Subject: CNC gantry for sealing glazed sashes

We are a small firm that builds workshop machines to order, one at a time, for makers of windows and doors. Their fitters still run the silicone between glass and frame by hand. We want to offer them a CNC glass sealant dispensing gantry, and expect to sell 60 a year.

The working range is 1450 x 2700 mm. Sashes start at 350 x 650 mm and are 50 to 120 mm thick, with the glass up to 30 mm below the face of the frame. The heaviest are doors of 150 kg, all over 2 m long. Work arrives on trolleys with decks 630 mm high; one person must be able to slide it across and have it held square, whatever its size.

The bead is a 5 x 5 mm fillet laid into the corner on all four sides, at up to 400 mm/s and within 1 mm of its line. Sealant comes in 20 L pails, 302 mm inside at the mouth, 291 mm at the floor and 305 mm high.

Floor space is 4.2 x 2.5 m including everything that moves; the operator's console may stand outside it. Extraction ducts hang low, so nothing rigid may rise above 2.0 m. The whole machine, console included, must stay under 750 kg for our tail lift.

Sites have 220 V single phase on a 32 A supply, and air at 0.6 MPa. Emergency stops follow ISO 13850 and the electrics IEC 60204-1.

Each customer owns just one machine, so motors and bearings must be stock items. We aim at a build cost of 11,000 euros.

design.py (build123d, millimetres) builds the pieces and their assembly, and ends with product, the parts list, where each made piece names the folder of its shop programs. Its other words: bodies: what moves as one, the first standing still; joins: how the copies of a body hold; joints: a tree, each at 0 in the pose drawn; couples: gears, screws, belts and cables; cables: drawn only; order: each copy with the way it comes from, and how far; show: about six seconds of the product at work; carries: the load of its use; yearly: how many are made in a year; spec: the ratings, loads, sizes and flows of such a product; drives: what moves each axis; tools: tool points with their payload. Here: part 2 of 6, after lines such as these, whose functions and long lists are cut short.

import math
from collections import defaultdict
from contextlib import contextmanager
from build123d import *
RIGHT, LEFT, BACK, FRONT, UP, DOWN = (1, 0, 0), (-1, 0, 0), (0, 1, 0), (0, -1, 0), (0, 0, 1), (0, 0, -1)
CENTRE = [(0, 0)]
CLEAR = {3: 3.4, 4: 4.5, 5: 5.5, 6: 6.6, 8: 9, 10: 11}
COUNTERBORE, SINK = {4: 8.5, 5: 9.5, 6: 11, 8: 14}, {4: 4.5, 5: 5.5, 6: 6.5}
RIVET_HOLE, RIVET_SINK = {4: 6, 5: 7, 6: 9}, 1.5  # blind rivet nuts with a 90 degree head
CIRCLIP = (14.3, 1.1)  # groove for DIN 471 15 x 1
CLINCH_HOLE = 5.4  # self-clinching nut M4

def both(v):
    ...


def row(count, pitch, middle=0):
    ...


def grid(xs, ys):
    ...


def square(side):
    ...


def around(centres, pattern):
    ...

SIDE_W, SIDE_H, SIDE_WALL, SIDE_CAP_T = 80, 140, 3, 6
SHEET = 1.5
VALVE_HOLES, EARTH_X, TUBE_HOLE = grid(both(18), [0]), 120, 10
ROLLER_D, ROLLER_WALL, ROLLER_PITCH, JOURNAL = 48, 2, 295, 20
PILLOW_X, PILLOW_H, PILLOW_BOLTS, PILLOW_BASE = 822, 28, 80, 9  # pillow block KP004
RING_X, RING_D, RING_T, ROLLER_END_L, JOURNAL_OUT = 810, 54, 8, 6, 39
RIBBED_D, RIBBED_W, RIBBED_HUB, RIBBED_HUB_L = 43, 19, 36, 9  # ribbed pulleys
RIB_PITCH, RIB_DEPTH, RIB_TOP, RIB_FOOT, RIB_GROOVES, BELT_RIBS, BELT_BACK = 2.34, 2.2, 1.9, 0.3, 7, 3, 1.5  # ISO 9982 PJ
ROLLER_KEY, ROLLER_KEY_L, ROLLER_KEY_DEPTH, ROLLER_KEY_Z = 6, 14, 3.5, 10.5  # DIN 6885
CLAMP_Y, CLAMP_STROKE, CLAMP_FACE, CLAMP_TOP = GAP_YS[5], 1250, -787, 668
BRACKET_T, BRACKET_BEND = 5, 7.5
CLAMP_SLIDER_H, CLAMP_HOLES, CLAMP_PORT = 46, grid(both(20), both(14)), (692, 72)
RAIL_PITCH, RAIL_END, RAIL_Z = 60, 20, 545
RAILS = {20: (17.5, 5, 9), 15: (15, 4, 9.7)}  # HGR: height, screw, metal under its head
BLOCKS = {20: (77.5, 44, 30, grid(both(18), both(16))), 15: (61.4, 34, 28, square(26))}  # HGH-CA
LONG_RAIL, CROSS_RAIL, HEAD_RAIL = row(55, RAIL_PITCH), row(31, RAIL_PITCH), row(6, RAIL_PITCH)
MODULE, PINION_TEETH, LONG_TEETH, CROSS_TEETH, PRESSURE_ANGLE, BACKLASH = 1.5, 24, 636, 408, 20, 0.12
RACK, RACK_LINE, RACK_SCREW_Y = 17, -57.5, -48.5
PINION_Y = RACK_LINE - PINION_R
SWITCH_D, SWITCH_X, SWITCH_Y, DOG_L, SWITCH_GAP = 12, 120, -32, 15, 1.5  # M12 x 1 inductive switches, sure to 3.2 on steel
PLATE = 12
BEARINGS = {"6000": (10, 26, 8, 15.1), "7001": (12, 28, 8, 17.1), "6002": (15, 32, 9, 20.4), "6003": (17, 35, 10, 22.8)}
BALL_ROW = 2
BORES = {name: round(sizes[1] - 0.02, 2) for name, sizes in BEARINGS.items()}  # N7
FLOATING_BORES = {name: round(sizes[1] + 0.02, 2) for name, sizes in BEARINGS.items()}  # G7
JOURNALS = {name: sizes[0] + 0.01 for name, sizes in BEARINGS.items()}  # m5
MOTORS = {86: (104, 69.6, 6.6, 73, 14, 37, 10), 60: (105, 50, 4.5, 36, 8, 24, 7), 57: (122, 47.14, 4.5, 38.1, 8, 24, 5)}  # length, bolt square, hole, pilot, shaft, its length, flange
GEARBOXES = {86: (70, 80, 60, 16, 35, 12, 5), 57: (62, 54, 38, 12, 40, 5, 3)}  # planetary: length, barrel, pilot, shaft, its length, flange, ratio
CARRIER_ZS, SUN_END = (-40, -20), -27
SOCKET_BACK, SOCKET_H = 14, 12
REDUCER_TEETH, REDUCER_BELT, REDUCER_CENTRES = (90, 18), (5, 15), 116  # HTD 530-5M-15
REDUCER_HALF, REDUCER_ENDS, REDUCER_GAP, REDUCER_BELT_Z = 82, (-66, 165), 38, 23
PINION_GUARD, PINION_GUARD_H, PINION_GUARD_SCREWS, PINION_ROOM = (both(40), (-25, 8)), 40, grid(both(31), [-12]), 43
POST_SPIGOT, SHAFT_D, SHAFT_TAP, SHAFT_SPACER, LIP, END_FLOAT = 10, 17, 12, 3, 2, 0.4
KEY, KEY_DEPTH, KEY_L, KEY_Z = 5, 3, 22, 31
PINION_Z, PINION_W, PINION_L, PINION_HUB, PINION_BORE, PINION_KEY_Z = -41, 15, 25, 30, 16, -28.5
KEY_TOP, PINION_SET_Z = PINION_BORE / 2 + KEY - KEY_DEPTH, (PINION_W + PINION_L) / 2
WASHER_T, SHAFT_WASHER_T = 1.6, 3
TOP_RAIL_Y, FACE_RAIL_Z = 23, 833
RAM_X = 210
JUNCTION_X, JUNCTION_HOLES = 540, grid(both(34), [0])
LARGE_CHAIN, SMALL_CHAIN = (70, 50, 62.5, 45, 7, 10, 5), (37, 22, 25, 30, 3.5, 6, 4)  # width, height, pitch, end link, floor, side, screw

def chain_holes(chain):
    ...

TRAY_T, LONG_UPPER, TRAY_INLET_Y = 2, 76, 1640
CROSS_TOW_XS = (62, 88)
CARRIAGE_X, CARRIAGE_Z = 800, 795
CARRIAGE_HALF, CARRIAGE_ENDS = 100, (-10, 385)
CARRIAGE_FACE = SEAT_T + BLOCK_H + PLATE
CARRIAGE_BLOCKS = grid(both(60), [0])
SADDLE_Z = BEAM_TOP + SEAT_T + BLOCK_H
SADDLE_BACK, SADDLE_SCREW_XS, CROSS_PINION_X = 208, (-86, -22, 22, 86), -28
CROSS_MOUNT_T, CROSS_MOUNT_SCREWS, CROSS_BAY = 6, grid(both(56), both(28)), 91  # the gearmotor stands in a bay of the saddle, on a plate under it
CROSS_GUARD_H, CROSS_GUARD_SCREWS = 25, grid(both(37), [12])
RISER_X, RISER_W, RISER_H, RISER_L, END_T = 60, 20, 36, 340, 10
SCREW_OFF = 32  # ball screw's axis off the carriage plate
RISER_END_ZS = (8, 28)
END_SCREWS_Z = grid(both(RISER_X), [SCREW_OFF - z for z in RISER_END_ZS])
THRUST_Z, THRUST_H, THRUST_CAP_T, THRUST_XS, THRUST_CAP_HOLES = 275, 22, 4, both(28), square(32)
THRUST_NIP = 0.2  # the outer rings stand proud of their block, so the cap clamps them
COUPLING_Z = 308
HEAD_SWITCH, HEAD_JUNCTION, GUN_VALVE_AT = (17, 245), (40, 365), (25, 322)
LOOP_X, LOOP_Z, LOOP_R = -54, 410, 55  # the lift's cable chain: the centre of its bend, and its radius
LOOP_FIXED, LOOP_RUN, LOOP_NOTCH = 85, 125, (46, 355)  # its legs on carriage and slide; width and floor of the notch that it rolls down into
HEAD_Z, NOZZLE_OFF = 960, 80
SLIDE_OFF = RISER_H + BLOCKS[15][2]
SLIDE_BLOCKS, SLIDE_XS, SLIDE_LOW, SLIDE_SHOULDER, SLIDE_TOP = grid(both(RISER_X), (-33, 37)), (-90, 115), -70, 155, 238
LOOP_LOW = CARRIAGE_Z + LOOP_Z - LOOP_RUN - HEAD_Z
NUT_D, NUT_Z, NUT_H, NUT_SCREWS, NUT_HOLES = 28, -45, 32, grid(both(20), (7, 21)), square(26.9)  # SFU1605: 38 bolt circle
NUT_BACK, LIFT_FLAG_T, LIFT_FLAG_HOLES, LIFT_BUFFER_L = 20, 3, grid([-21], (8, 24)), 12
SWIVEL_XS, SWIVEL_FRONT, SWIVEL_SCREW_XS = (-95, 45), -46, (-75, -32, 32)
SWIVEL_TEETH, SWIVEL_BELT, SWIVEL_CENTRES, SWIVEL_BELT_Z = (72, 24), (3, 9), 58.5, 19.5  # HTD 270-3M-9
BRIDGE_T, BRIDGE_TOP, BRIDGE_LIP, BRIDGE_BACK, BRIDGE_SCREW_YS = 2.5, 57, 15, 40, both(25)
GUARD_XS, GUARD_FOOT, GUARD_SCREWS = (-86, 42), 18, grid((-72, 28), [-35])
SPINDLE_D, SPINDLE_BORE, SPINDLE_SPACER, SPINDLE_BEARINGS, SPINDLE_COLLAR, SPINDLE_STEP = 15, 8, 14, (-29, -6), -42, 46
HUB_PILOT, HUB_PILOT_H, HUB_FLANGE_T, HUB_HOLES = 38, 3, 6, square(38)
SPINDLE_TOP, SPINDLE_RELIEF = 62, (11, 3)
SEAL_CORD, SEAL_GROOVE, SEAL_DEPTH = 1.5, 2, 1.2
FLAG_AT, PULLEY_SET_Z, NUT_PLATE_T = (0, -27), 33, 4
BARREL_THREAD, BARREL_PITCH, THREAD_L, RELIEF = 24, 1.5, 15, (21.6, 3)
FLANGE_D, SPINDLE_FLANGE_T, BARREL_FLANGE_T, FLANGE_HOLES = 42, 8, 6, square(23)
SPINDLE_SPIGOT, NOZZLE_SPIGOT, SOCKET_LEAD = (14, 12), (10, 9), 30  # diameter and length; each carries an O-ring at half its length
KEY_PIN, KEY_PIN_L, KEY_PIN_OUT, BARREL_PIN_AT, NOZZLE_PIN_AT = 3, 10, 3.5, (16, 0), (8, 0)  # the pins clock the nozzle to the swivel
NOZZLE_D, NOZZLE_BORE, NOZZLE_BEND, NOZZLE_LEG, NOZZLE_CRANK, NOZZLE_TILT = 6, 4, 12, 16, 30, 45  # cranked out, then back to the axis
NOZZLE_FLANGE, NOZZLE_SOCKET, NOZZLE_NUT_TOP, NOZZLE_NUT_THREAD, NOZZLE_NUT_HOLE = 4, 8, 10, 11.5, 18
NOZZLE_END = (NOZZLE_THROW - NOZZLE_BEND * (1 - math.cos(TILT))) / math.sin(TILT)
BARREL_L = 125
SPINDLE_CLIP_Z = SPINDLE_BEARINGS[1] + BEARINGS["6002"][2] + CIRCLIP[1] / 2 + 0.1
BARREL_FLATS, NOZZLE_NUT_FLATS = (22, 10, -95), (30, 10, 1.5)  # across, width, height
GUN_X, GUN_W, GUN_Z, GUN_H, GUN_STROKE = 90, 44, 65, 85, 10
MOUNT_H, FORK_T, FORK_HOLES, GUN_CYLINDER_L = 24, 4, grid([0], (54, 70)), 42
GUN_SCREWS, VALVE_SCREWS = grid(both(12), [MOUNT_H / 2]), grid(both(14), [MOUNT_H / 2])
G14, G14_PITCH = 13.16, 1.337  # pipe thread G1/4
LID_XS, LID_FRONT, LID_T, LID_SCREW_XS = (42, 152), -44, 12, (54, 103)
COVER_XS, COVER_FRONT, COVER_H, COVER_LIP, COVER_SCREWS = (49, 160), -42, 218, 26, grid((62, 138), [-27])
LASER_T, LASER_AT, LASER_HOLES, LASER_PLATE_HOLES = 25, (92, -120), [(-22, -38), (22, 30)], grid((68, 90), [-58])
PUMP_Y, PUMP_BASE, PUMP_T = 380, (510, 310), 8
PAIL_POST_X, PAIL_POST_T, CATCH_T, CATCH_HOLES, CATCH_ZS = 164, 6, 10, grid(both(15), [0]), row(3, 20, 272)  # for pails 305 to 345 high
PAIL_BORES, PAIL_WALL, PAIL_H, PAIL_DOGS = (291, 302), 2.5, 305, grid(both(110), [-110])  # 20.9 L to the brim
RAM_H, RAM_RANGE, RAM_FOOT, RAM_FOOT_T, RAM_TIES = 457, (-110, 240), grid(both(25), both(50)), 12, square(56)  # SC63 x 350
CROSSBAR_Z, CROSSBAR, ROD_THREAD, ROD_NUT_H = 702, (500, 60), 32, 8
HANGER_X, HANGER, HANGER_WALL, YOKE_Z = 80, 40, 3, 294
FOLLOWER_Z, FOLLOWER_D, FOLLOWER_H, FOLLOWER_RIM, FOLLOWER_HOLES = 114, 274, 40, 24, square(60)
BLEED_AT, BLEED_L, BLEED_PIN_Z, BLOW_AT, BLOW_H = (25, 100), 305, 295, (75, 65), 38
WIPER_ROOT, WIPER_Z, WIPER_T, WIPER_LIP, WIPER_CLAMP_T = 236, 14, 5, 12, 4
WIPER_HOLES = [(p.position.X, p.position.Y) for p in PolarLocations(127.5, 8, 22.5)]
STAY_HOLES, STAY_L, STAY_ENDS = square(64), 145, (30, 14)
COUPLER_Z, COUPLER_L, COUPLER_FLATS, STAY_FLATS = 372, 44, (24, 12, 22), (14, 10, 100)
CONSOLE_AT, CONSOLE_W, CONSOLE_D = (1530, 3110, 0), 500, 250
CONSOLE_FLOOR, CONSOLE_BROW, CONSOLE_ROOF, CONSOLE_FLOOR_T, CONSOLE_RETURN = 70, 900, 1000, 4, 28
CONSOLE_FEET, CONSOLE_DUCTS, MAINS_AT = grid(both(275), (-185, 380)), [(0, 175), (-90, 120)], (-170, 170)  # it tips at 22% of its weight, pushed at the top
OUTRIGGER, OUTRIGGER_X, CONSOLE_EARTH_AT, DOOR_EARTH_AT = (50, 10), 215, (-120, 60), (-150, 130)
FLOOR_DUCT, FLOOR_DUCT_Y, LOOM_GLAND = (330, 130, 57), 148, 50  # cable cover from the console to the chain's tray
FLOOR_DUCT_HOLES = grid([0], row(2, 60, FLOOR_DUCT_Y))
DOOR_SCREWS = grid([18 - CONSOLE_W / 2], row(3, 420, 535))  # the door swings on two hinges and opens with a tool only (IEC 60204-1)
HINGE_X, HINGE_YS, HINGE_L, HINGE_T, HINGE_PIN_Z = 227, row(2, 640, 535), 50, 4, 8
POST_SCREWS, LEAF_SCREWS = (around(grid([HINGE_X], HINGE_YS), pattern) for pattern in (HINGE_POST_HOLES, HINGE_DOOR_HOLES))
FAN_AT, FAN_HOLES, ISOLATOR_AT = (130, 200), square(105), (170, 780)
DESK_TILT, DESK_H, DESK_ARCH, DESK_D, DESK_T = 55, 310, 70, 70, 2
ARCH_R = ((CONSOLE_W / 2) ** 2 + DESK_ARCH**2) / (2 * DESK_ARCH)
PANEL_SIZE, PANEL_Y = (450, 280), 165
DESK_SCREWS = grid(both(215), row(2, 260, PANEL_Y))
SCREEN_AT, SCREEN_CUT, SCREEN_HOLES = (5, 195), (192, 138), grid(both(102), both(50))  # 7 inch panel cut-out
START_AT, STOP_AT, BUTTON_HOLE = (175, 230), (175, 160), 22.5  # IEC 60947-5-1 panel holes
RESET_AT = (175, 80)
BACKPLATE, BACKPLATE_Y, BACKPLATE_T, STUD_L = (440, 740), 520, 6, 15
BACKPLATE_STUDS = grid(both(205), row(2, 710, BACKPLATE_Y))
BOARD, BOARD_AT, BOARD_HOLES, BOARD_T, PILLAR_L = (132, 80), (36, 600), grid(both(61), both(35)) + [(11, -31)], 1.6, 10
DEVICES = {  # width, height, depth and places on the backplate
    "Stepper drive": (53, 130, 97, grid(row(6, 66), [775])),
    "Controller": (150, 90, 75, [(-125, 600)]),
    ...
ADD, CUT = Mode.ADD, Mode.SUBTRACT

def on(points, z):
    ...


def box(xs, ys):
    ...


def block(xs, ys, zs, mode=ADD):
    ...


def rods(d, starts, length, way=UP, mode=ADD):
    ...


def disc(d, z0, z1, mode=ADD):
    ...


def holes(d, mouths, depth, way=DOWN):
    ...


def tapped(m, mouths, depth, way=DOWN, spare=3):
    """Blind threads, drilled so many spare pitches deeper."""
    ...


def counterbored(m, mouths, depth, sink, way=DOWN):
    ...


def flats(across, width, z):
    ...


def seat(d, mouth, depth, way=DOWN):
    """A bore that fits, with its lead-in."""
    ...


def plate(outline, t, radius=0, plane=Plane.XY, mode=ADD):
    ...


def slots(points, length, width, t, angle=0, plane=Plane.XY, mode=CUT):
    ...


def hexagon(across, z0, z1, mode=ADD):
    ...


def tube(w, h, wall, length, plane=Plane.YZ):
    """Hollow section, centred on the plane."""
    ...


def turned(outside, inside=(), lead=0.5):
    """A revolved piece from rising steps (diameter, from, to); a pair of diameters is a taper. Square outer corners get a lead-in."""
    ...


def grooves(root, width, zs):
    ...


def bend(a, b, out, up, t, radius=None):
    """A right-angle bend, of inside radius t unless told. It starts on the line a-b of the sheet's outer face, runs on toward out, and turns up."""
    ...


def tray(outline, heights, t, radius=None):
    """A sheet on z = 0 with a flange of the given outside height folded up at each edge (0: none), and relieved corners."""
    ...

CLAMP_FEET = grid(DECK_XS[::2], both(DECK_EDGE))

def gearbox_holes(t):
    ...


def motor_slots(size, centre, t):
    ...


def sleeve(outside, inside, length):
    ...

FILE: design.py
def make_shaft_washer():
    with BuildPart() as p:
        disc(22, 0, SHAFT_WASHER_T)
        disc(CLEAR[6], 0, SHAFT_WASHER_T, CUT)
    return p.part


# ---------------------------------------------------------------- carriage
FACE_BLOCK_HOLES = around(around([(0, FACE_RAIL_Z - CARRIAGE_Z)], CARRIAGE_BLOCKS), BLOCKS[20][3])
SADDLE_SCREWS = grid(SADDLE_SCREW_XS, [SADDLE_Z + PLATE / 2 - CARRIAGE_Z])
THRUST_SCREWS = grid(THRUST_XS, [THRUST_Z + THRUST_H / 2])
CROSS_PINION = (CROSS_PINION_X, TOP_RAIL_Y - PINION_Y)


def loop_holes(end):
    return [(LOOP_X + v, end + u) for u, v in chain_holes(SMALL_CHAIN)]


def make_carriage_plate():
    (low, top), (width, floor) = CARRIAGE_ENDS, LOOP_NOTCH
    left, right = row(2, width, LOOP_X)
    with BuildPart() as p:
        plate([(-CARRIAGE_HALF, low), (CARRIAGE_HALF, low), (CARRIAGE_HALF, top), (right, top), (right, floor), (left, floor), (left, top), (-CARRIAGE_HALF, top)], PLATE, 7)
        counterbored(5, on(FACE_BLOCK_HOLES, PLATE), PLATE, SINK[5])
        counterbored(6, on(SADDLE_SCREWS, PLATE), PLATE, SINK[6])
        holes(CLEAR[6], on(THRUST_SCREWS, PLATE), PLATE)
        holes(4, on(grid(both(RISER_X), [RISER_L / 2 + y for y in HEAD_RAIL]), PLATE), PLATE)
        holes(4, on(around([HEAD_JUNCTION], JUNCTION_HOLES) + around([GUN_VALVE_AT], VALVE_HOLES), PLATE), PLATE)
        holes(4, on(loop_holes(LOOP_Z - LOOP_FIXED), PLATE), PLATE)
        holes(SWITCH_D, on([HEAD_SWITCH], PLATE), PLATE)
    return p.part


def make_saddle():
    front, half, (x, y) = PLATE - CARRIAGE_FACE, SWITCH_X + 13, CROSS_PINION
    (left, right), (near, far) = row(2, CROSS_BAY, x), row(2, CROSS_BAY, y)
    with BuildPart() as p:
        plate([(-CARRIAGE_HALF, front), (CARRIAGE_HALF, front), (half, 0), (half, SADDLE_BACK), (right, SADDLE_BACK), (right, near), (left, near), (left, far),
               (-CARRIAGE_HALF, far), (-half, 70), (-half, 0)], PLATE, 7)
        counterbored(5, on(around(around([(0, TOP_RAIL_Y)], CARRIAGE_BLOCKS), BLOCKS[20][3]), PLATE), PLATE, SINK[5])
        holes(8, on(around([CROSS_PINION], CROSS_MOUNT_SCREWS), PLATE), PLATE)  # wide, to set the mesh
        holes(SWITCH_D, [(-SWITCH_X, TOP_RAIL_Y - SWITCH_Y, PLATE)], PLATE)
        tapped(6, [(x, front, PLATE / 2) for x in SADDLE_SCREW_XS], 17, BACK)
        tapped(5, [(x, SADDLE_BACK, PLATE / 2) for x in CROSS_TOW_XS], 11, FRONT)
    return p.part


def make_cross_mount():
    with BuildPart() as p:
        plate(box(both(68), both(45)), CROSS_MOUNT_T, 6)
        gearbox_holes(CROSS_MOUNT_T)
        holes(6, on(CROSS_MOUNT_SCREWS, CROSS_MOUNT_T), CROSS_MOUNT_T)
        holes(4, on(CROSS_GUARD_SCREWS, CROSS_MOUNT_T), CROSS_MOUNT_T)
    return p.part


def make_cross_guard():
    with BuildPart() as p:
        plate(box(both(44), (-6, 26)), CROSS_GUARD_H, 4)
        disc(PINION_ROOM, 0, CROSS_GUARD_H, CUT)
        holes(CLEAR[4], on(CROSS_GUARD_SCREWS, CROSS_GUARD_H), CROSS_GUARD_H)
    return p.part


def make_riser():
    with BuildPart() as p:
        block(both(RISER_L / 2), both(RISER_W / 2), (0, RISER_H))
        holes(CLEAR[4], on(grid(HEAD_RAIL, [0]), RISER_H), RISER_H)
        for s in both(1):
            tapped(5, [(s * RISER_L / 2, 0, z) for z in RISER_END_ZS], 13, (-s, 0, 0), spare=1.5)
    return p.part


def end_plate():
    plate(box(both(RISER_X + RISER_W / 2), both(SCREW_OFF - 1)), END_T, 3)
    holes(CLEAR[5], on(END_SCREWS_Z, END_T), END_T)


def make_screw_foot():
    with BuildPart() as p:
        end_plate()
        holes(COUNTERBORE[5], on(END_SCREWS_Z, 0), SINK[5], UP)
        seat(FLOATING_BORES["6000"], (0, 0, END_T), END_T)
    return p.part


def make_lift_motor_plate():
    with BuildPart() as p:
        end_plate()
        seat(MOTORS[60][3], (0, 0, END_T), END_T)
        holes(4, on(square(MOTORS[60][1]), END_T), END_T)
    return p.part


def make_thrust_block():
    top = THRUST_H - THRUST_NIP
    with BuildPart() as p:
        plate(box(both(36), (-24, SCREW_OFF)), top, 2)
        disc(23, 0, top, CUT)
        seat(BORES["7001"], (0, 0, top), 2 * BEARINGS["7001"][2] - THRUST_NIP)
        tapped(4, on(THRUST_CAP_HOLES, top), 10)
        tapped(6, [(x, SCREW_OFF, THRUST_H / 2) for x in THRUST_XS], 15, FRONT)
    return p.part


def make_thrust_cap():
    with BuildPart() as p:
        plate(box(both(23), both(23)), THRUST_CAP_T, 4)
        disc(24, 0, THRUST_CAP_T, CUT)
        holes(CLEAR[4], on(THRUST_CAP_HOLES, THRUST_CAP_T), THRUST_CAP_T)
    return p.part


def make_nut_holder():
    front = SCREW_OFF - SLIDE_OFF
    with BuildPart() as p:
        plate(box(both(27), (front, NUT_BACK)), NUT_H, 2)
        seat(NUT_D, (0, 0, NUT_H), NUT_H)
        tapped(5, on(NUT_HOLES, NUT_H), 12)
        tapped(5, [(x, front, z) for x, z in NUT_SCREWS], 11, BACK)
        tapped(4, [(x, NUT_BACK, z) for x, z in LIFT_FLAG_HOLES], 9, FRONT)
    return p.part


def make_lift_flag():  # steel for the lift's home switch to see
    with BuildPart() as p:
        plate(box(both(27), (0, NUT_H)), LIFT_FLAG_T, 2)
        holes(CLEAR[4], on(LIFT_FLAG_HOLES, LIFT_FLAG_T), LIFT_FLAG_T)
    return p.part


# ---------------------------------------------------------------- head
SLIDE_BACK_SCREWS = grid(SWIVEL_SCREW_XS, [PLATE / 2]) + around([(GUN_X, GUN_Z)], GUN_SCREWS)


def make_slide_plate():
    left, right = SLIDE_XS
    with BuildPart() as p:
        plate([(left, SLIDE_LOW), (right, SLIDE_LOW), (right, SLIDE_TOP), (20, SLIDE_TOP), (-28, SLIDE_SHOULDER), (left, SLIDE_SHOULDER)], PLATE, 7)
        counterbored(4, on(around(SLIDE_BLOCKS, BLOCKS[15][3]), PLATE), PLATE, SINK[4])
        counterbored(5, on(around([(0, NUT_Z)], NUT_SCREWS), PLATE), PLATE, SINK[5])
        counterbored(6, on(SLIDE_BACK_SCREWS, 0), PLATE, SINK[6], UP)
        holes(4, on(LASER_PLATE_HOLES + loop_holes(LOOP_LOW), PLATE), PLATE)
        tapped(5, [(x, SLIDE_TOP, PLATE / 2) for x in LID_SCREW_XS], 12, FRONT)
    return p.part


def make_swivel_plate():
    with BuildPart() as p:
        plate(box(SWIVEL_XS, (SWIVEL_FRONT, NOZZLE_OFF)), PLATE, 3)
        disc(27, 0, PLATE, CUT)
        seat(HUB_PILOT, (0, 0, 0), HUB_PILOT_H, UP)
        holes(4, on(HUB_HOLES + GUARD_SCREWS, PLATE), PLATE)
        tapped(6, [(x, NOZZLE_OFF, PLATE / 2) for x in SWIVEL_SCREW_XS], 17, FRONT)
        for x, way in zip(SWIVEL_XS, (RIGHT, LEFT)):
            tapped(4, [(x, y, PLATE / 2) for y in BRIDGE_SCREW_YS], 9, way)
    return p.part


def make_belt_guard():
    with BuildPart() as p:
        tray(box(GUARD_XS, (SWIVEL_FRONT, SWIVEL_FRONT + GUARD_FOOT)), (BRIDGE_TOP - BRIDGE_LIP - PLATE - 0.5, 0, 0, 0), SHEET)
        holes(CLEAR[4], on(GUARD_SCREWS, SHEET), SHEET)
    return p.part


def make_motor_bridge():
    t, leg = BRIDGE_T, BRIDGE_TOP
    with BuildPart() as p:
        tray(box((SWIVEL_XS[0] - t, SWIVEL_XS[1] + t), (-BRIDGE_BACK, -SWIVEL_FRONT)), (0, leg, BRIDGE_LIP, leg), t)
        disc(26, 0, t, CUT)
        motor_slots(57, (-SWIVEL_CENTRES, 0), t)
        holes(SWITCH_D + 0.5, [(FLAG_AT[0], -FLAG_AT[1], t)], t)
        for x, way in zip(SWIVEL_XS, (LEFT, RIGHT)):
            holes(CLEAR[4], [(x, y, leg - PLATE / 2) for y in BRIDGE_SCREW_YS], t, way)
    return p.part


def make_nut_plate():
    with BuildPart() as p:
        plate(box(both(28), both(28)), NUT_PLATE_T, 3)
        disc(40, 0, NUT_PLATE_T, CUT)
        holes(4, on(square(MOTORS[57][1]), NUT_PLATE_T), NUT_PLATE_T)
    return p.part


def make_spindle_hub():
    low = SPINDLE_BEARINGS[0]
    with BuildPart() as p:
        turned([(42, low - 3, -HUB_FLANGE_T), (66, -HUB_FLANGE_T, 0), (HUB_PILOT - 0.04, 0, HUB_PILOT_H - 0.5)], [(27, low - 3, low), (BORES["6002"], low, HUB_PILOT_H - 0.5)])
        holes(CLEAR[4], on(HUB_HOLES, 0), HUB_FLANGE_T)
    return p.part


def make_outer_spacer():
    return sleeve(BEARINGS["6002"][1] - 0.2, 28, SPINDLE_SPACER)


def make_inner_spacer():
    return sleeve(19.5, SPINDLE_D + 0.2, SPINDLE_SPACER)


SPINDLE_FLAT = (SPINDLE_D / 2 - 0.6, PULLEY_SET_Z - 4, PULLEY_SET_Z + 4)


def make_spindle():
    (spigot, deep), flange = SPINDLE_SPIGOT, SPINDLE_COLLAR + SPINDLE_FLANGE_T
    with BuildPart() as p:
        turned([(spigot - 0.04, SPINDLE_COLLAR - deep, SPINDLE_COLLAR), (FLANGE_D, SPINDLE_COLLAR, flange), (20, flange, SPINDLE_BEARINGS[0]),
                (JOURNALS["6002"], SPINDLE_BEARINGS[0], SPINDLE_STEP), (G14, SPINDLE_STEP, SPINDLE_TOP)])
        disc(SPINDLE_BORE, SPINDLE_COLLAR - deep, SPINDLE_TOP, CUT)
        grooves(*SPINDLE_RELIEF, [SPINDLE_STEP + SPINDLE_RELIEF[1] / 2])
        grooves(spigot - 2 * SEAL_DEPTH, SEAL_GROOVE, [SPINDLE_COLLAR - deep / 2])
        grooves(*CIRCLIP, [SPINDLE_CLIP_Z])
        block((SPINDLE_FLAT[0], 10), both(10), SPINDLE_FLAT[1:], CUT)
        holes(4, on(FLANGE_HOLES, flange), SPINDLE_FLANGE_T)
        holes(KEY_PIN + 0.1, on([BARREL_PIN_AT], flange), SPINDLE_FLANGE_T)
    return p.part


SOCKET_FLARE = 2 * math.tan(math.radians(SOCKET_LEAD))


def make_gun_barrel():
    (upper, upper_l), (lower, lower_l), low = SPINDLE_SPIGOT, NOZZLE_SPIGOT, -BARREL_L
    with BuildPart() as p:
        turned([(BARREL_THREAD, low, -BARREL_FLANGE_T), (FLANGE_D, -BARREL_FLANGE_T, 0)],
               [((lower + SOCKET_FLARE, lower), low, low + 1), (lower, low + 1, low + lower_l + 1), (SPINDLE_BORE, low + lower_l + 1, -upper_l - 1),
                (upper, -upper_l - 1, -1), ((upper, upper + SOCKET_FLARE), -1, 0)], lead=0)
        chamfer([edge for edge in p.edges().filter_by(GeomType.CIRCLE) if edge.radius > lower and (edge.radius > upper or edge.center().Z < low + 1)], 0.5)
        grooves(*RELIEF, [THREAD_L - BARREL_L - RELIEF[1] / 2])
        flats(*BARREL_FLATS)
        holes(CLEAR[4], on(FLANGE_HOLES, 0), BARREL_FLANGE_T)
        holes(KEY_PIN, on([BARREL_PIN_AT], 0), BARREL_FLANGE_T)
        holes(KEY_PIN, on([NOZZLE_PIN_AT], low), KEY_PIN_L - KEY_PIN_OUT + 1, UP)
    return p.part


def make_nozzle_holder():
    spigot, high = NOZZLE_SPIGOT
    with BuildPart() as p:
        turned([(12, -NOZZLE_SOCKET, -NOZZLE_FLANGE), (22, -NOZZLE_FLANGE, 0), (spigot - 0.04, 0, high)], lead=0.3)
        disc(NOZZLE_BORE, 0, high, CUT)
        disc(NOZZLE_D + 0.1, -NOZZLE_SOCKET, 0, CUT)
        grooves(spigot - 2 * SEAL_DEPTH, SEAL_GROOVE, [high / 2])
        holes(KEY_PIN + 0.1, on([NOZZLE_PIN_AT], 0), NOZZLE_FLANGE)
    return p.part


def make_nozzle():
    """Its tip lies on the swivel's axis and points into the joint. In a crash it bends at about 100 N; the spindle bears 500."""
    with BuildPart() as p:
        with BuildLine() as path:
            run = Line((0, 0, 0), (0, 0, -NOZZLE_LEG))
            for turn, length in ((-NOZZLE_CRANK, NOZZLE_LEG), (NOZZLE_CRANK + NOZZLE_TILT, NOZZLE_END)):
                onward = (run % 1).rotate(Axis.Y, -turn)
                chord = (run % 1 + onward) * NOZZLE_BEND * math.tan(math.radians(abs(turn) / 2))
                arc = TangentArc(run @ 1, run @ 1 + chord, tangent=run % 1)
                run = Line(arc @ 1, arc @ 1 + onward * length)
        with BuildSketch():
            Circle(NOZZLE_D / 2)
            Circle(NOZZLE_BORE / 2, mode=CUT)
        sweep(path=path.line)
    return p.part


def make_nozzle_nut():
    low, top = -NOZZLE_FLANGE - 3, NOZZLE_NUT_TOP
    with BuildPart() as p:
        turned([(32, low, top)], lead=1)
        disc(NOZZLE_NUT_HOLE, low, top, CUT)
        disc(BARREL_THREAD - BARREL_PITCH, -NOZZLE_FLANGE, top, CUT)
        disc(BARREL_THREAD, top - NOZZLE_NUT_THREAD, top, CUT)
        flats(*NOZZLE_NUT_FLATS)
    return p.part


def make_valve_mount():
    with BuildPart() as p:
        plate(box(both(GUN_W / 2), (GUN_W / 2, NOZZLE_OFF)), MOUNT_H, 2)
        tapped(4, on(FORK_HOLES, MOUNT_H), 10)
        tapped(5, [(x, GUN_W / 2, z) for x, z in VALVE_SCREWS], 13, BACK)
        tapped(6, [(x, NOZZLE_OFF, z) for x, z in GUN_SCREWS], 17, FRONT)
    return p.part


def make_union_fork():
    """It keeps the union's housing from turning and leaves it free in every other way"""
    near, far, right = BRIDGE_BACK + 4, NOZZLE_OFF - 1, GUN_X + GUN_W / 2
    with BuildPart() as p:
        plate([(-14, near), (-4, near), (-4, 62), (4, 62), (4, near), (right, near), (right, far), (-14, far)], FORK_T, 2)
        holes(CLEAR[4], on(around([(GUN_X, 0)], FORK_HOLES), FORK_T), FORK_T)
    return p.part


def make_head_lid():
    with BuildPart() as p:
        plate(box(LID_XS, (LID_FRONT, NOZZLE_OFF + PLATE)), LID_T, 3)
        holes(20.2, [(GUN_X, 0, LID_T)], LID_T)  # takes the pull of the hose off the inlet's thread
        holes(CLEAR[5], on(grid(LID_SCREW_XS, [NOZZLE_OFF + PLATE / 2]), LID_T), LID_T)
        holes(CLEAR[4], on(COVER_SCREWS, LID_T), LID_T)
    return p.part


def make_valve_cover():
    with BuildPart() as p:
        tray(box(COVER_XS, (0, COVER_H)), (COVER_LIP, NOZZLE_OFF - COVER_FRONT, 0, 0), SHEET)
        holes(CLINCH_HOLE, [(x, 0, y - COVER_FRONT) for x, y in COVER_SCREWS], SHEET, BACK)
    return p.part


def make_sensor_bracket():
    with BuildPart() as p:
        plate([(-32, -47), (30, -47), (30, 42), (8, 74), (-32, 74)], BRACKET_T, 3)
        holes(4, on(LASER_HOLES, BRACKET_T), BRACKET_T)
        slots([(x - LASER_AT[0], y - LASER_AT[1]) for x, y in LASER_PLATE_HOLES], 14, 5, BRACKET_T, 90)
    return p.part


# ---------------------------------------------------------------- ram pump
RAM_FEET = around(grid(both(RAM_X), [0]), RAM_FOOT)


def make_pump_base():
    with BuildPart() as p:
        plate(box(both(PUMP_BASE[0] / 2), both(PUMP_BASE[1] / 2)), PUMP_T, 10)
        holes(8, on(RAM_FEET, PUMP_T), PUMP_T)
        holes(5, on(PAIL_DOGS, PUMP_T), PUMP_T)
    return p.part


def make_pail_post():
    with BuildPart() as p:
        plate(box(both(30), (0, CATCH_ZS[-1] + 10)), PAIL_POST_T, 2)
        holes(5, on(around(grid([0], CATCH_ZS), CATCH_HOLES), PAIL_POST_T), PAIL_POST_T)
    return p.part


def make_pail_catch():
    with BuildPart() as p:
        plate(box(both(30), both(7)), CATCH_T, 2)
        counterbored(5, on(CATCH_HOLES, CATCH_T), CATCH_T, SINK[5])
    return p.part


def make_crossbar():
    with BuildPart() as p:
        plate(box(both(CROSSBAR[0] / 2), both(CROSSBAR[1] / 2)), PUMP_T, 6)
        holes(16.5, on(grid(both(RAM_X), [0]), PUMP_T), PUMP_T)
        holes(9, on(grid(both(HANGER_X), [0]), PUMP_T), PUMP_T)  # vents of the hangers
    return p.part


HANGER_L = CROSSBAR_Z - YOKE_Z - PUMP_T


def make_hanger():
    with BuildPart() as p:
        tube(HANGER, HANGER, HANGER_WALL, HANGER_L, Plane.XY)
    return p.part


def make_yoke():
    with BuildPart() as p:
        plate(box(both(HANGER_X + 30), both(55)), PUMP_T, 15)
        disc(60.5, 0, PUMP_T, CUT)
        holes(CLEAR[10], on(STAY_HOLES, PUMP_T), PUMP_T)
    return p.part


STAY_RELIEF = (7.8, 3)


def make_support_rod():
    with BuildPart() as p:
        turned([(10, -STAY_ENDS[0], 0), (16, 0, STAY_L), (10, STAY_L, STAY_L + STAY_ENDS[1])], lead=1)
        grooves(*STAY_RELIEF, [-STAY_RELIEF[1] / 2, STAY_L + STAY_RELIEF[1] / 2])
        flats(*STAY_FLATS)
    return p.part


def make_pump_coupler():
    with BuildPart() as p:
        turned([(28, 0, COUPLER_L)], lead=1)
        disc(12, 0, COUPLER_L, CUT)
        flats(*COUPLER_FLATS)
    return p.part


def make_follower():
    with BuildPart() as p:
        turned([(FOLLOWER_D, 0, WIPER_Z), (WIPER_ROOT, WIPER_Z, FOLLOWER_RIM), (110, FOLLOWER_RIM, FOLLOWER_H)], [((70, 36), 0, 12), (36, 12, FOLLOWER_H)], lead=1)
        tapped(10, on(FOLLOWER_HOLES, FOLLOWER_H), 18)
        tapped(5, on(WIPER_HOLES, WIPER_Z), 9, spare=1.5)
        holes(10, on([BLEED_AT, BLOW_AT], FOLLOWER_RIM), FOLLOWER_RIM)
    return p.part


def make_wiper_clamp():
    with BuildPart() as p:
        disc(FOLLOWER_D, 0, WIPER_CLAMP_T)
        disc(WIPER_ROOT + 1, 0, WIPER_CLAMP_T, CUT)
        holes(CLEAR[5], on(WIPER_HOLES, WIPER_CLAMP_T), WIPER_CLAMP_T)
    return p.part

def make_bleed_stick():
    """Its tip fills the follower's vent, and its handle stands above the rim of an empty pail"""
    with BuildPart() as p:
        turned([(10, -FOLLOWER_RIM, 0), (14, 0, BLEED_L)])
        grooves(*STAY_RELIEF, [-STAY_RELIEF[1] / 2])
        holes(6, [(7, 0, BLEED_PIN_Z)], 14, LEFT)
    return p.part


# ---------------------------------------------------------------- console
ROOF_FROM = (CONSOLE_ROOF - CONSOLE_BROW) / math.tan(math.radians(DESK_TILT))


def make_cabinet():
    t, half = SHEET, CONSOLE_W / 2
    low, brow, roof = CONSOLE_FLOOR + CONSOLE_FLOOR_T, CONSOLE_BROW, CONSOLE_ROOF
    slope = (roof - brow) / ROOF_FROM
    with BuildPart() as p:
        plate(box(both(half - 2 * t), (low, brow)), t)
        for s in both(1):
            bend((s * (half - 2 * t), low, 0), (s * (half - 2 * t), brow, 0), (s, 0, 0), UP, t)
            wall = [(low, 2 * t), (brow, 2 * t), (brow, 4 * t), (brow + 4 * t * slope, 4 * t), (roof, ROOF_FROM), (roof, CONSOLE_D - 2 * t), (low, CONSOLE_D - 2 * t)]
            plate(wall, t, plane=Plane.YZ.offset(s * (half - t / 2) - t / 2))
            bend((s * half, low, CONSOLE_D - 2 * t), (s * half, roof, CONSOLE_D - 2 * t), UP, (-s, 0, 0), t)
            block((s * (half - 2 * t), s * (half - CONSOLE_RETURN)), (low, roof), (CONSOLE_D - t, CONSOLE_D))
        holes(CLINCH_HOLE, on(DOOR_SCREWS + POST_SCREWS, CONSOLE_D), t)
        holes(BUTTON_HOLE, [(-half, ISOLATOR_AT[1], ISOLATOR_AT[0])], t, RIGHT)
    return p.part


def make_cabinet_floor():
    t = CONSOLE_FLOOR_T
    with BuildPart() as p:
        plate(box(both(CONSOLE_W / 2), (0, CONSOLE_D)), t, 3)
        holes(LOOM_GLAND + 0.5, on(CONSOLE_DUCTS, t), t)
        holes(20.5, on([MAINS_AT], t), t)
    return p.part


def make_outrigger():
    (w, t), feet = OUTRIGGER, [(x - OUTRIGGER_X, y) for x, y in CONSOLE_FEET[2:]]
    (out, near), (_, far) = feet
    middle = [(out + 8, near - 25), (0, -10), (0, 205), (out + 8, far + 25)]
    with BuildPart() as p:
        plate([(x + w / 2, y) for x, y in middle] + [(x - w / 2, y) for x, y in middle[::-1]], t, 12)
        holes(10, on(feet, t), t)
        holes(6, on(FLOOR_DUCT_HOLES, t), t)
    return p.part


def make_floor_duct():
    length, width, high = FLOOR_DUCT
    with BuildPart() as p:
        tray(box((-OUTRIGGER[0] / 2, length), row(2, width, FLOOR_DUCT_Y)), (high, 0, high, 0), TRAY_T)
        holes(CLEAR[6], on(FLOOR_DUCT_HOLES, TRAY_T), TRAY_T)
    return p.part


def make_cabinet_roof():
    with BuildPart() as p:
        plate(box(both(CONSOLE_W / 2), (ROOF_FROM + SHEET, CONSOLE_D)), SHEET, 1)
    return p.part


def make_cabinet_door():
    with BuildPart() as p:
        plate(box((5 - CONSOLE_W / 2, HINGE_X - 0.5), (CONSOLE_FLOOR + 2, CONSOLE_ROOF)), SHEET, 4)
        holes(CLINCH_HOLE, on(LEAF_SCREWS, SHEET), SHEET)
        holes(CLEAR[4], on(DOOR_SCREWS + around([FAN_AT], FAN_HOLES), SHEET), SHEET)
        slots(around([FAN_AT, (-130, 900), (0, 900)], grid([0], row(9, 10))), 90, 5, SHEET)
    return p.part


def desk_outline():
    with BuildSketch() as sketch:
        with BuildLine():
            half = CONSOLE_W / 2
            Polyline((-half, DESK_H), (-half, 0), (half, 0), (half, DESK_H))
            ThreePointArc((half, DESK_H), (0, DESK_H + DESK_ARCH), (-half, DESK_H))
        make_face()
    return sketch.sketch


def make_desk_back():
    with BuildPart() as p:
        extrude(desk_outline(), DESK_T, dir=UP)
        plate(box(both(210), (20, 105)), DESK_T, 10, mode=CUT)
    return p.part


def make_desk_face():
    with BuildPart() as p:
        extrude(desk_outline(), DESK_T, dir=UP)
        plate(box(both(PANEL_SIZE[0] / 2 - 20), row(2, PANEL_SIZE[1] - 40, PANEL_Y)), DESK_T, 8, mode=CUT)
        holes(CLINCH_HOLE, on(DESK_SCREWS, DESK_T), DESK_T)
    return p.part


def make_desk_rim():
    with BuildPart() as p:
        tray(box(both(CONSOLE_W / 2), both(DESK_D / 2 - DESK_T)), (0, DESK_H - SHEET, 0, DESK_H - SHEET), SHEET)
    return p.part


ARCH_ANGLE = 2 * math.degrees(math.asin(CONSOLE_W / 2 / ARCH_R))


def make_desk_arch():
    with BuildPart() as p:
        with BuildSketch(Plane.YZ):
            Rectangle(DESK_D - 2 * DESK_T, SHEET, align=(Align.CENTER, Align.MIN))
        revolve(axis=Axis((0, 0, ARCH_R), FRONT), revolution_arc=ARCH_ANGLE)
    return p.part


def make_desk_panel():
    with BuildPart() as p:
        plate(box(both(PANEL_SIZE[0] / 2), row(2, PANEL_SIZE[1], PANEL_Y)), DESK_T, 8)
        plate(box(row(2, SCREEN_CUT[0], SCREEN_AT[0]), row(2, SCREEN_CUT[1], SCREEN_AT[1])), DESK_T, 1, mode=CUT)
        holes(BUTTON_HOLE, on([START_AT, STOP_AT, RESET_AT], DESK_T), DESK_T)
        holes(CLEAR[4], on(DESK_SCREWS + around([SCREEN_AT], SCREEN_HOLES), DESK_T), DESK_T)
    return p.part


def device_holes(name):
    _, h, _, places = DEVICES[name]
    return around(places, grid([0], both(h / 2 + 6)))


def make_backplate():
    t = BACKPLATE_T
    with BuildPart() as p:
        plate(box(both(BACKPLATE[0] / 2), row(2, BACKPLATE[1], BACKPLATE_Y)), t, 4)
        holes(7, on(BACKPLATE_STUDS, t), t)
        holes(4, on([hole for name in DEVICES for hole in device_holes(name)], t), t)
        holes(3, on(around([BOARD_AT], BOARD_HOLES), t), t)
    return p.part


def make_weld_boss():
    with BuildPart() as p:
        turned([(16, 0, STUD_L)])
        disc(6, 0, STUD_L, CUT)
    return p.part


def make_output_board():
    with BuildPart() as p:
        plate(box(both(BOARD[0] / 2), both(BOARD[1] / 2)), BOARD_T)
        holes(3.2, on(BOARD_HOLES, BOARD_T), BOARD_T)
    return p.part


# ---------------------------------------------------------------- bought: fasteners, bearings, seals
def make_cap_screw(m, length):
    head, key = {3: (5.5, 2.5), 4: (7, 3), 5: (8.5, 4), 6: (10, 5), 8: (13, 6), 10: (16, 8)}[m]
    with BuildPart() as p:
        turned([(m, -length, 0), (head, 0, m)], lead=0)
        hexagon(key, 0.45 * m, m, CUT)
    return p.part


def make_button_screw(m, length):
    head, high, key = {4: (7.6, 2.2, 2.5), 5: (9.5, 2.75, 3), 6: (10.5, 3.3, 4)}[m]
    with BuildPart() as p:
        turned([(m, -length, 0), ((head, 0.9 * head), 0, 0.4 * high), ((0.9 * head, 0.48 * head), 0.4 * high, high)], lead=0)
        hexagon(key, 0.4 * high, high, CUT)
    return p.part


def make_set_screw(m, length):
    with BuildPart() as p:
        turned([((0.75 * m, m), -length, 0.6 - length), (m, 0.6 - length, 0)], lead=0)
        hexagon(m / 2, -2.3, 0, CUT)
    return p.part


def make_nut(m, across, high):
    with BuildPart() as p:
        hexagon(across, 0, high)
        disc(m, 0, high, CUT)
    return p.part


def make_hex_bolt():
    with BuildPart() as p:
        hexagon(16, 0, 6.4)
        disc(10, -25, 0)
    return p.part


def make_dome_nut():
    with BuildPart() as p:
        hexagon(24, 0, 12.8)
        disc(22.8, 12.8, 32)
        fillet(p.edges().sort_by(Axis.Z)[-1], 11)
        disc(16, 0, 19.2, CUT)
    return p.part


def make_ring(inside, outside, t):
    with BuildPart() as p:
        disc(outside, 0, t)
        disc(inside, 0, t, CUT)
    return p.part


def make_roller_ring():
    return sleeve(RING_D, JOURNAL + 0.2, RING_T)


def make_clinch_nut():
    with BuildPart() as p:
        turned([(CLINCH_HOLE, -0.9, 0), (7.9, 0, 2)], [(4, -0.9, 2)], lead=0)
    return p.part


RIVET_THREAD_Z = -SIDE_WALL - 1


def make_rivet_nut(m):
    """As set, with its bulb behind the wall."""
    d, low, bulb = RIVET_HOLE[m], RIVET_THREAD_Z - m - 1, -SIDE_WALL - 1.5
    with BuildPart() as p:
        turned([(d, low, bulb), (d + 2.5, bulb, -SIDE_WALL), (d, -SIDE_WALL, -RIVET_SINK), ((d, d + 2 * RIVET_SINK), -RIVET_SINK, 0)],
               [(m, low, RIVET_THREAD_Z), (m + 0.6, RIVET_THREAD_Z, 0)], lead=0)
    return p.part


def make_circlip():
    with BuildPart() as p:
        disc(18.6, 0, 1)
        block(both(4.5), (6, 10.6), (0, 1))
        disc(CIRCLIP[0], 0, 1, CUT)
        block(both(1), (0, 11), (0, 1), CUT)
        holes(1.7, on(grid(both(2.7), [8.8]), 1), 1)
    return p.part


def make_dowel(d, length):
    with BuildPart() as p:
        turned([(d, 0, length)], lead=min(0.6, d / 10))
    return p.part


def make_key(width, length):
    with BuildPart() as p:
        slots(CENTRE, length - 0.1, width - 0.02, width, 90, mode=ADD)
    return p.part


def make_inner_ring(name):
    bore, _, width, shoulder = BEARINGS[name]
    with BuildPart() as p:
        disc(shoulder, 0, width)
        disc(shoulder + BALL_ROW, *row(2, BALL_ROW, width / 2))
        disc(bore, 0, width, CUT)
    return p.part


def make_outer_ring(name):
    _, outside, width, shoulder = BEARINGS[name]
    with BuildPart() as p:
        add(make_ring(shoulder + 0.6, outside, width))
        disc(shoulder + BALL_ROW + 0.1, *row(2, BALL_ROW + 0.1, width / 2), CUT)
    return p.part


def make_o_ring(bore, cord):
    with BuildPart() as p:
        Torus((bore + cord) / 2, cord / 2)
    return p.part


# ---------------------------------------------------------------- bought: guides and drives
def rail_section(size, play=0.0):
    w, h = size / 2 + play, RAILS[size][0] + play
    half = [(w, 0), (w, 0.25 * h), (w - 2.5, 0.4 * h), (w - 2.5, 0.55 * h - play), (w, 0.7 * h - play), (w, h - 1.5), (w - 1.5, h)]
    return half + [(-x, y) for x, y in half[::-1]]


def make_rail(size, screws):
    high, m, under = RAILS[size]
    half = screws[-1] + RAIL_END
    with BuildPart() as p:
        plate(rail_section(size), 2 * half, plane=Plane.YZ.offset(-half))
        holes(CLEAR[m], on(grid(screws, [0]), high), high)
        holes(2 * m - 0.5, on(grid(screws, [0]), high), high - under)
    return p.part


def make_block(size):
    length, width, high, screws = BLOCKS[size]
    with BuildPart() as p:
        block(both(length * 0.33), both(width / 2), (4.5, high))
        block(both(length / 2), both(width / 2 - 0.5), (5, high - 1))
        rods(5, [(length / 2, 0, high - 6)], 2, RIGHT)
        plate(rail_section(size, 0.04), length, plane=Plane.YZ.offset(-length / 2), mode=CUT)
        holes(RAILS[size][1], on(screws, high), RAILS[size][1] + 1)
    return p.part


def make_rack(teeth, screws):
    pitch, lean = math.pi * MODULE, math.tan(math.radians(PRESSURE_ANGLE))
    root, half = 1.25 * MODULE, teeth * pitch / 2
    tooth = [(s * (pitch / 4 - BACKLASH / 2 + y * lean), y) for s, y in ((-1, root), (-1, -MODULE), (1, -MODULE), (1, root))]
    with BuildPart() as p:
        plate([(-half, root), *around(grid(row(teeth, pitch), [0]), tooth), (half, root), (half, RACK - MODULE), (-half, RACK - MODULE)], RACK, plane=Plane((0, RACK_LINE, 0)))
        counterbored(5, on(screws, RACK), RACK, RACK - RAILS[20][2])
    return p.part


def motor_case(size, z=0, flanged=True):
    """A closed-loop stepper behind its face at z: flange, stack, encoder cap and socket."""
    length, bolts, hole, *_ = MOTORS[size]
    flange = MOTORS[size][6] * flanged
    outline = box(both(size / 2), both(size / 2))
    plate(outline, length, 4, Plane.XY.offset(z - length))
    with Locations(*on(square(size), z - (length + flange) / 2)):
        Box(size - bolts + 2 * hole, size - bolts + 2 * hole, length - flange, mode=CUT)
    for s in both(1):
        block(both(size), (s * (size / 2 - 1), s * size), (z - length + 25, z - length + 26.5), CUT)
        block((s * (size / 2 - 1), s * size), both(size), (z - length + 25, z - length + 26.5), CUT)
    rods(18, [(0, size / 2, z - length + SOCKET_BACK)], SOCKET_H, BACK)


def make_motor(size):
    length, bolts, hole, pilot, shaft, _, flange = MOTORS[size]
    with BuildPart() as p:
        motor_case(size)
        disc(pilot - 0.05, 0, 1.6)
        holes(hole, on(square(bolts), 0), flange)
        disc(shaft + 0.1, 10 - length, 2, CUT)
        disc(size * 0.55 + 0.5, 31.9 - length, -11.9, CUT)
    return p.part


def make_rotor(size):
    length, _, _, _, shaft, out, _ = MOTORS[size]
    with BuildPart() as p:
        turned([(shaft, 11 - length, 32 - length), (size * 0.55, 32 - length, -12), (shaft, -12, out)])
        if size == 86:
            block(both(KEY / 2 - 0.01), (0, shaft / 2 + 2), (out - 27, out - 2))
        else:
            block((shaft / 2 - 0.5, shaft), both(shaft), (4, out), CUT)
    return p.part


def make_gearmotor(size):
    """The larger has its flange tapped, the smaller is screwed down through it."""
    length, barrel, pilot, shaft, _, flange, _ = GEARBOXES[size]
    motor, bolts, hole, _, sun, *_ = MOTORS[size]
    with BuildPart() as p:
        motor_case(size, -length, size == 86)
        disc(barrel, -length, -flange)
        plate(box(both(size / 2), both(size / 2)), flange, 4, Plane.XY.offset(-flange))
        disc(pilot, 0, 2)
        holes(6 if size == 86 else hole, on(square(bolts), 0), flange)
        disc(shaft + 0.1, CARRIER_ZS[0], 2, CUT)
        disc(size * 0.55 + 0.2, CARRIER_ZS[0] - 0.1, CARRIER_ZS[1] + 0.1, CUT)
        disc(sun + 0.1, 10 - motor - length, CARRIER_ZS[0], CUT)
        disc(size * 0.55 + 0.5, 31.9 - motor - length, -11.9 - length, CUT)
    return p.part


def make_gearmotor_rotor(size):
    motor, sun, face = MOTORS[size][0], MOTORS[size][4], -GEARBOXES[size][0]
    with BuildPart() as p:
        turned([(sun, face + 11 - motor, face + 32 - motor), (size * 0.55, face + 32 - motor, face - 12), (sun, face - 12, SUN_END)])
    return p.part


def make_gearmotor_shaft(size):
    shaft, out = GEARBOXES[size][3:5]
    with BuildPart() as p:
        turned([(size * 0.55, *CARRIER_ZS), (shaft, CARRIER_ZS[1], out)])
        disc(MOTORS[size][4] + 0.6, CARRIER_ZS[0], SUN_END + 0.3, CUT)
        if size == 86:
            block((0, KEY_TOP), both(KEY / 2 - 0.02), (5, out - 5))
        else:
            block((shaft / 2 - 0.5, shaft), both(shaft), (12, out), CUT)
    return p.part


def tip_radius(teeth, belt):
    return teeth * belt[0] / (2 * math.pi) - {3: 0.38, 5: 0.57}[belt[0]]


def toothed_rim(teeth, belt):
    """The rim of an HTD pulley under a belt that starts at z = 0."""
    r, (pitch, width) = tip_radius(teeth, belt), belt
    with BuildSketch(Plane.XY.offset(-1)) as sketch:
        Circle(r)
        with PolarLocations(r - 0.12 * pitch, teeth):
            Circle(0.31 * pitch, mode=CUT)
    extrude(sketch.sketch, width + 2)


def make_large_pulley():
    low = PLATE + SHAFT_SPACER - REDUCER_BELT_Z
    ends = (low, low + REDUCER_GAP - 2 * SHAFT_SPACER)
    with BuildPart() as p:
        toothed_rim(REDUCER_TEETH[0], REDUCER_BELT)
        disc(124, 7, 16, CUT)
        disc(40, *ends)
        disc(SHAFT_D + 0.02, *ends, CUT)
        block((0, SHAFT_D / 2 + 2.3), both(KEY / 2), ends, CUT)
    return p.part


def make_small_pulley():
    with BuildPart() as p:
        toothed_rim(REDUCER_TEETH[1], REDUCER_BELT)
        rods(32, [(0, 0, -2), (0, 0, 16)], 1)
        disc(26, 17, 26)
        disc(14.02, -2, 26, CUT)
        block(both(KEY / 2), (0, 9.3), (-2, 26), CUT)
        holes(5, [(13, 0, 21.5)], 8, LEFT)
    return p.part


def make_spindle_pulley():
    with BuildPart() as p:
        toothed_rim(SWIVEL_TEETH[0], SWIVEL_BELT)
        disc(28, -2.5, 18)
        disc(SPINDLE_D + 0.02, -2.5, 18, CUT)
        holes(5, [(14, 0, PULLEY_SET_Z - SWIVEL_BELT_Z)], 8, LEFT)
        holes(4, on([FLAG_AT], 10), 11)
    return p.part


def make_swivel_pulley():
    with BuildPart() as p:
        toothed_rim(SWIVEL_TEETH[1], SWIVEL_BELT)
        disc(26, -2, -1)
        disc(24, 10, 18)
        disc(GEARBOXES[57][3] + 0.02, -2, 18, CUT)
        holes(5, [(12, 0, PULLEY_SET_Z - SWIVEL_BELT_Z)], 8, LEFT)
    return p.part


def make_timing_belt(teeth, belt, centres):
    large, small = (tip_radius(n, belt) + 0.02 for n in teeth)
    sin = (large - small) / centres
    cos = math.sqrt(1 - sin**2)
    with BuildPart() as p:
        with BuildSketch():
            for back, mode in ((0.35 * belt[0], ADD), (0, CUT)):
                a, b = large + back, small + back
                with BuildLine():
                    ThreePointArc((-a * cos, a * sin), (0, -a), (a * cos, a * sin))
                    ThreePointArc((b * cos, centres + b * sin), (0, centres + b), (-b * cos, centres + b * sin))
                    for s in both(cos):
                        Line((a * s, a * sin), (b * s, centres + b * sin))
                make_face(mode=mode)
        extrude(amount=belt[1], dir=UP)
    return p.part


def ribs(count, middle=0, lift=0):
    """The V ribs of a belt, or the grooves that they run in, as radius and height."""
    rim = RIBBED_D / 2 + lift
    rib = [(rim, -RIB_TOP / 2), (rim - RIB_DEPTH, -RIB_FOOT / 2), (rim - RIB_DEPTH, RIB_FOOT / 2), (rim, RIB_TOP / 2)]
    return around(grid([0], row(count, RIB_PITCH, middle)), rib)


def make_roller_belt():
    rim, half, lift = RIBBED_D / 2, BELT_RIBS * RIB_PITCH / 2, 0.02
    section = [(rim + lift, -half), *ribs(BELT_RIBS, 0, lift), (rim + lift, half), (rim + BELT_BACK, half), (rim + BELT_BACK, -half)]
    with BuildPart() as p:
        for x, s in ((0, 1), (ROLLER_PITCH, -1)):
            plane = Plane((x, 0, 0), x_dir=(0, s, 0), z_dir=(s, 0, 0))
            plate(section, ROLLER_PITCH, plane=plane)
            with BuildSketch(plane) as sketch:
                Polygon(*section[::-1], align=None)
            revolve(sketch.sketch, Axis((x, 0, 0), UP), 180)
    return p.part


def ribbed_rim():
    with BuildSketch(Plane.XZ) as sketch:
        Polygon((0, 0), (RIBBED_D / 2, 0), *ribs(RIB_GROOVES, RIBBED_W / 2), (RIBBED_D / 2, RIBBED_W), (0, RIBBED_W), align=None)
    revolve(sketch.sketch, Axis.Z)


def keyed_bore(d, key, ends):
    """A bore with a lead-in at each end and a keyway to DIN 6885."""
    for z, way in zip(ends, (UP, DOWN)):
        seat(d + 0.02, (0, 0, z), ends[1] - ends[0], way)
    block((0, d / 2 + key / 2 - 0.2), both(key / 2), ends, CUT)


def make_roller_pulley():
    with BuildPart() as p:
        ribbed_rim()
        keyed_bore(JOURNAL, ROLLER_KEY, (0, RIBBED_W))
    return p.part


FEED_SET = (RIBBED_HUB / 2, 0, -RIBBED_HUB_L / 2)


def make_feed_pulley():
    with BuildPart() as p:
        ribbed_rim()
        disc(RIBBED_HUB, -RIBBED_HUB_L, 0)
        keyed_bore(PINION_BORE, KEY, (-RIBBED_HUB_L, RIBBED_W))
        holes(5, [FEED_SET], RIBBED_HUB / 2 - KEY_TOP, LEFT)
    return p.part


def make_pillow_block():
    with BuildPart() as p:
        turned([(54, -7, 7)], lead=2)
        plate([(-32, -PILLOW_H), (32, -PILLOW_H), (24, 0), (-24, 0)], 10, plane=Plane.XY.offset(-5))
        slots(CENTRE, 100, 22, PILLOW_BASE, 0, Plane.XZ.offset(PILLOW_H - PILLOW_BASE), ADD)
        holes(10, [(x, -PILLOW_H, 0) for x in both(PILLOW_BOLTS / 2)], PILLOW_BASE, BACK)
        disc(30.1, -10, 10, CUT)
        disc(36.1, -3.05, 3.05, CUT)
    return p.part


INSERT_SET_Z = 13


def make_pillow_insert():
    low = RING_X - PILLOW_X
    with BuildPart() as p:
        turned([(30, low, -3), (36, -3, 3), (30, 3, 17)], [(JOURNAL, low, 17)], lead=0)
        holes(5, [(0, 15, INSERT_SET_Z)], 7, FRONT)
    return p.part


SCREW_SHOULDER = THRUST_Z + THRUST_H - 2 * BEARINGS["7001"][2]


def make_ball_screw():
    with BuildPart() as p:
        turned([(JOURNALS["6000"], LIP - END_T, 0), (15, 0, 3), (16, 3, SCREW_SHOULDER), (JOURNALS["7001"], SCREW_SHOULDER, COUPLING_Z - 1),
                (10, COUPLING_Z - 1, COUPLING_Z + 14)], lead=0.3)
    return p.part


def make_ball_nut():
    with BuildPart() as p:
        turned([(NUT_D - 0.04, -NUT_H, 0), (48, 0, 10)], [(16.1, -NUT_H, 10)])
        block(both(30), both(20), (-NUT_H, 10), Mode.INTERSECT)
        holes(CLEAR[5], on(NUT_HOLES, 10), 10)
    return p.part


COUPLING_SETS = ((5, 6), (3.5, 24))  # radius of each screw's tip, and its height


def make_coupling():
    with BuildPart() as p:
        turned([(25, 0, 30)], [(10.02, 0, 16), (8.02, 16, 30)], lead=0.3)
        grooves(18, 1, (12, 15, 18))
        holes(5, [(-12.5, 0, z) for _, z in COUPLING_SETS], 10, RIGHT)
    return p.part


def make_chain(chain, radius, run, upper, bent, astride=False):
    """A cable chain as it lies; astride, both its ends are screwed down on their inner sides."""
    (w, h, pitch, end, floor, side, m), top = chain, 2 * radius
    joints = [Location((-k * pitch, 0, z + h / 2)) for length, z in ((run, 0), (upper, top)) for k in range(1, int((length - end) / pitch))]
    count = round(math.pi * radius / pitch)
    joints += [Pos(0, 0, radius + h / 2) * Rot(0, -180 * (k + 0.5) / count, 0) * Pos(0, 0, -radius) for k in range(count)]
    with BuildPart() as p:
        for wall, half, mode in ((0, w / 2, ADD), (floor, w / 2 - side, CUT)):
            with BuildSketch(Plane.XZ):
                with Locations((0, radius + h / 2)):
                    Circle(radius + h / 2 - wall)
                    Circle(radius - h / 2 + wall, mode=CUT)
                    Rectangle(top, 2 * top, align=(Align.MAX, Align.CENTER), mode=CUT)
                for length, z in ((run, 0), (upper, top)):
                    with Locations((0, z + h / 2)):
                        Rectangle(length, h - 2 * wall, align=(Align.MAX, Align.CENTER))
            extrude(amount=half, both=True, mode=mode)
        with Locations(*joints):
            Box(pitch / 2, w - 2 * side, h + 8, mode=CUT)
            with Locations((0, 0, -h / 2), (0, 0, h / 2)):
                Box(0.28 * h, w, 0.28 * h, rotation=(0, 45, 0), mode=CUT)
        for x, z, s in ((-run, h * astride, -1 if astride else 1), (-upper, top, 1)):
            block((x, x + end - 8), both(w / 2 - side), (z + s * h / 2, z + s * h), CUT)
            holes(CLEAR[m], on(around([(x, 0)], chain_holes(chain)), z), floor, (0, 0, s))
        split(bisect_by=Plane.XY.offset(h + (2 if bent else 1)), keep=Keep.TOP if bent else Keep.BOTTOM)
    return p.part


# ---------------------------------------------------------------- bought: air and sealant
def make_rodless_cylinder():
    half = CLAMP_STROKE / 2 + 100
    with BuildPart() as p:
        block(both(half), both(42), (0, 26))
        block(both(half), both(26), (26, 30))
        block(both(half), both(32), (30, 34))
        for s in both(1):
            block((s * half, s * (half - 45)), both(43.5), (0, 38))
        slots([(0, 13)], 67.5, 20, 2 * half - 60, 0, Plane.YZ.offset(30 - half))  # oval, with the area of a 40 bore
        counterbored(5, on(CLAMP_FEET, 38), 38, 27)
    return p.part


def make_rodless_slider():
    with BuildPart() as p:
        block(both(55), both(42), (27, CLAMP_SLIDER_H))
        block(both(55), both(26.05), (27, 30), CUT)
        block(both(55), both(32.05), (29.95, 34.05), CUT)
        holes(5, on(CLAMP_HOLES, CLAMP_SLIDER_H), 10)
    return p.part


GUN_PORTS = (-12, -32)


def make_gun_cylinder():
    with BuildPart() as p:
        plate(box(both(22), both(22)), GUN_CYLINDER_L, 3, Plane.XY.offset(-GUN_CYLINDER_L))
        rods(9, [(0, 22, z) for z in GUN_PORTS], 10, BACK)
        disc(32, -32, -24 + GUN_STROKE, CUT)
        disc(12.1, -24, 0, CUT)
    return p.part
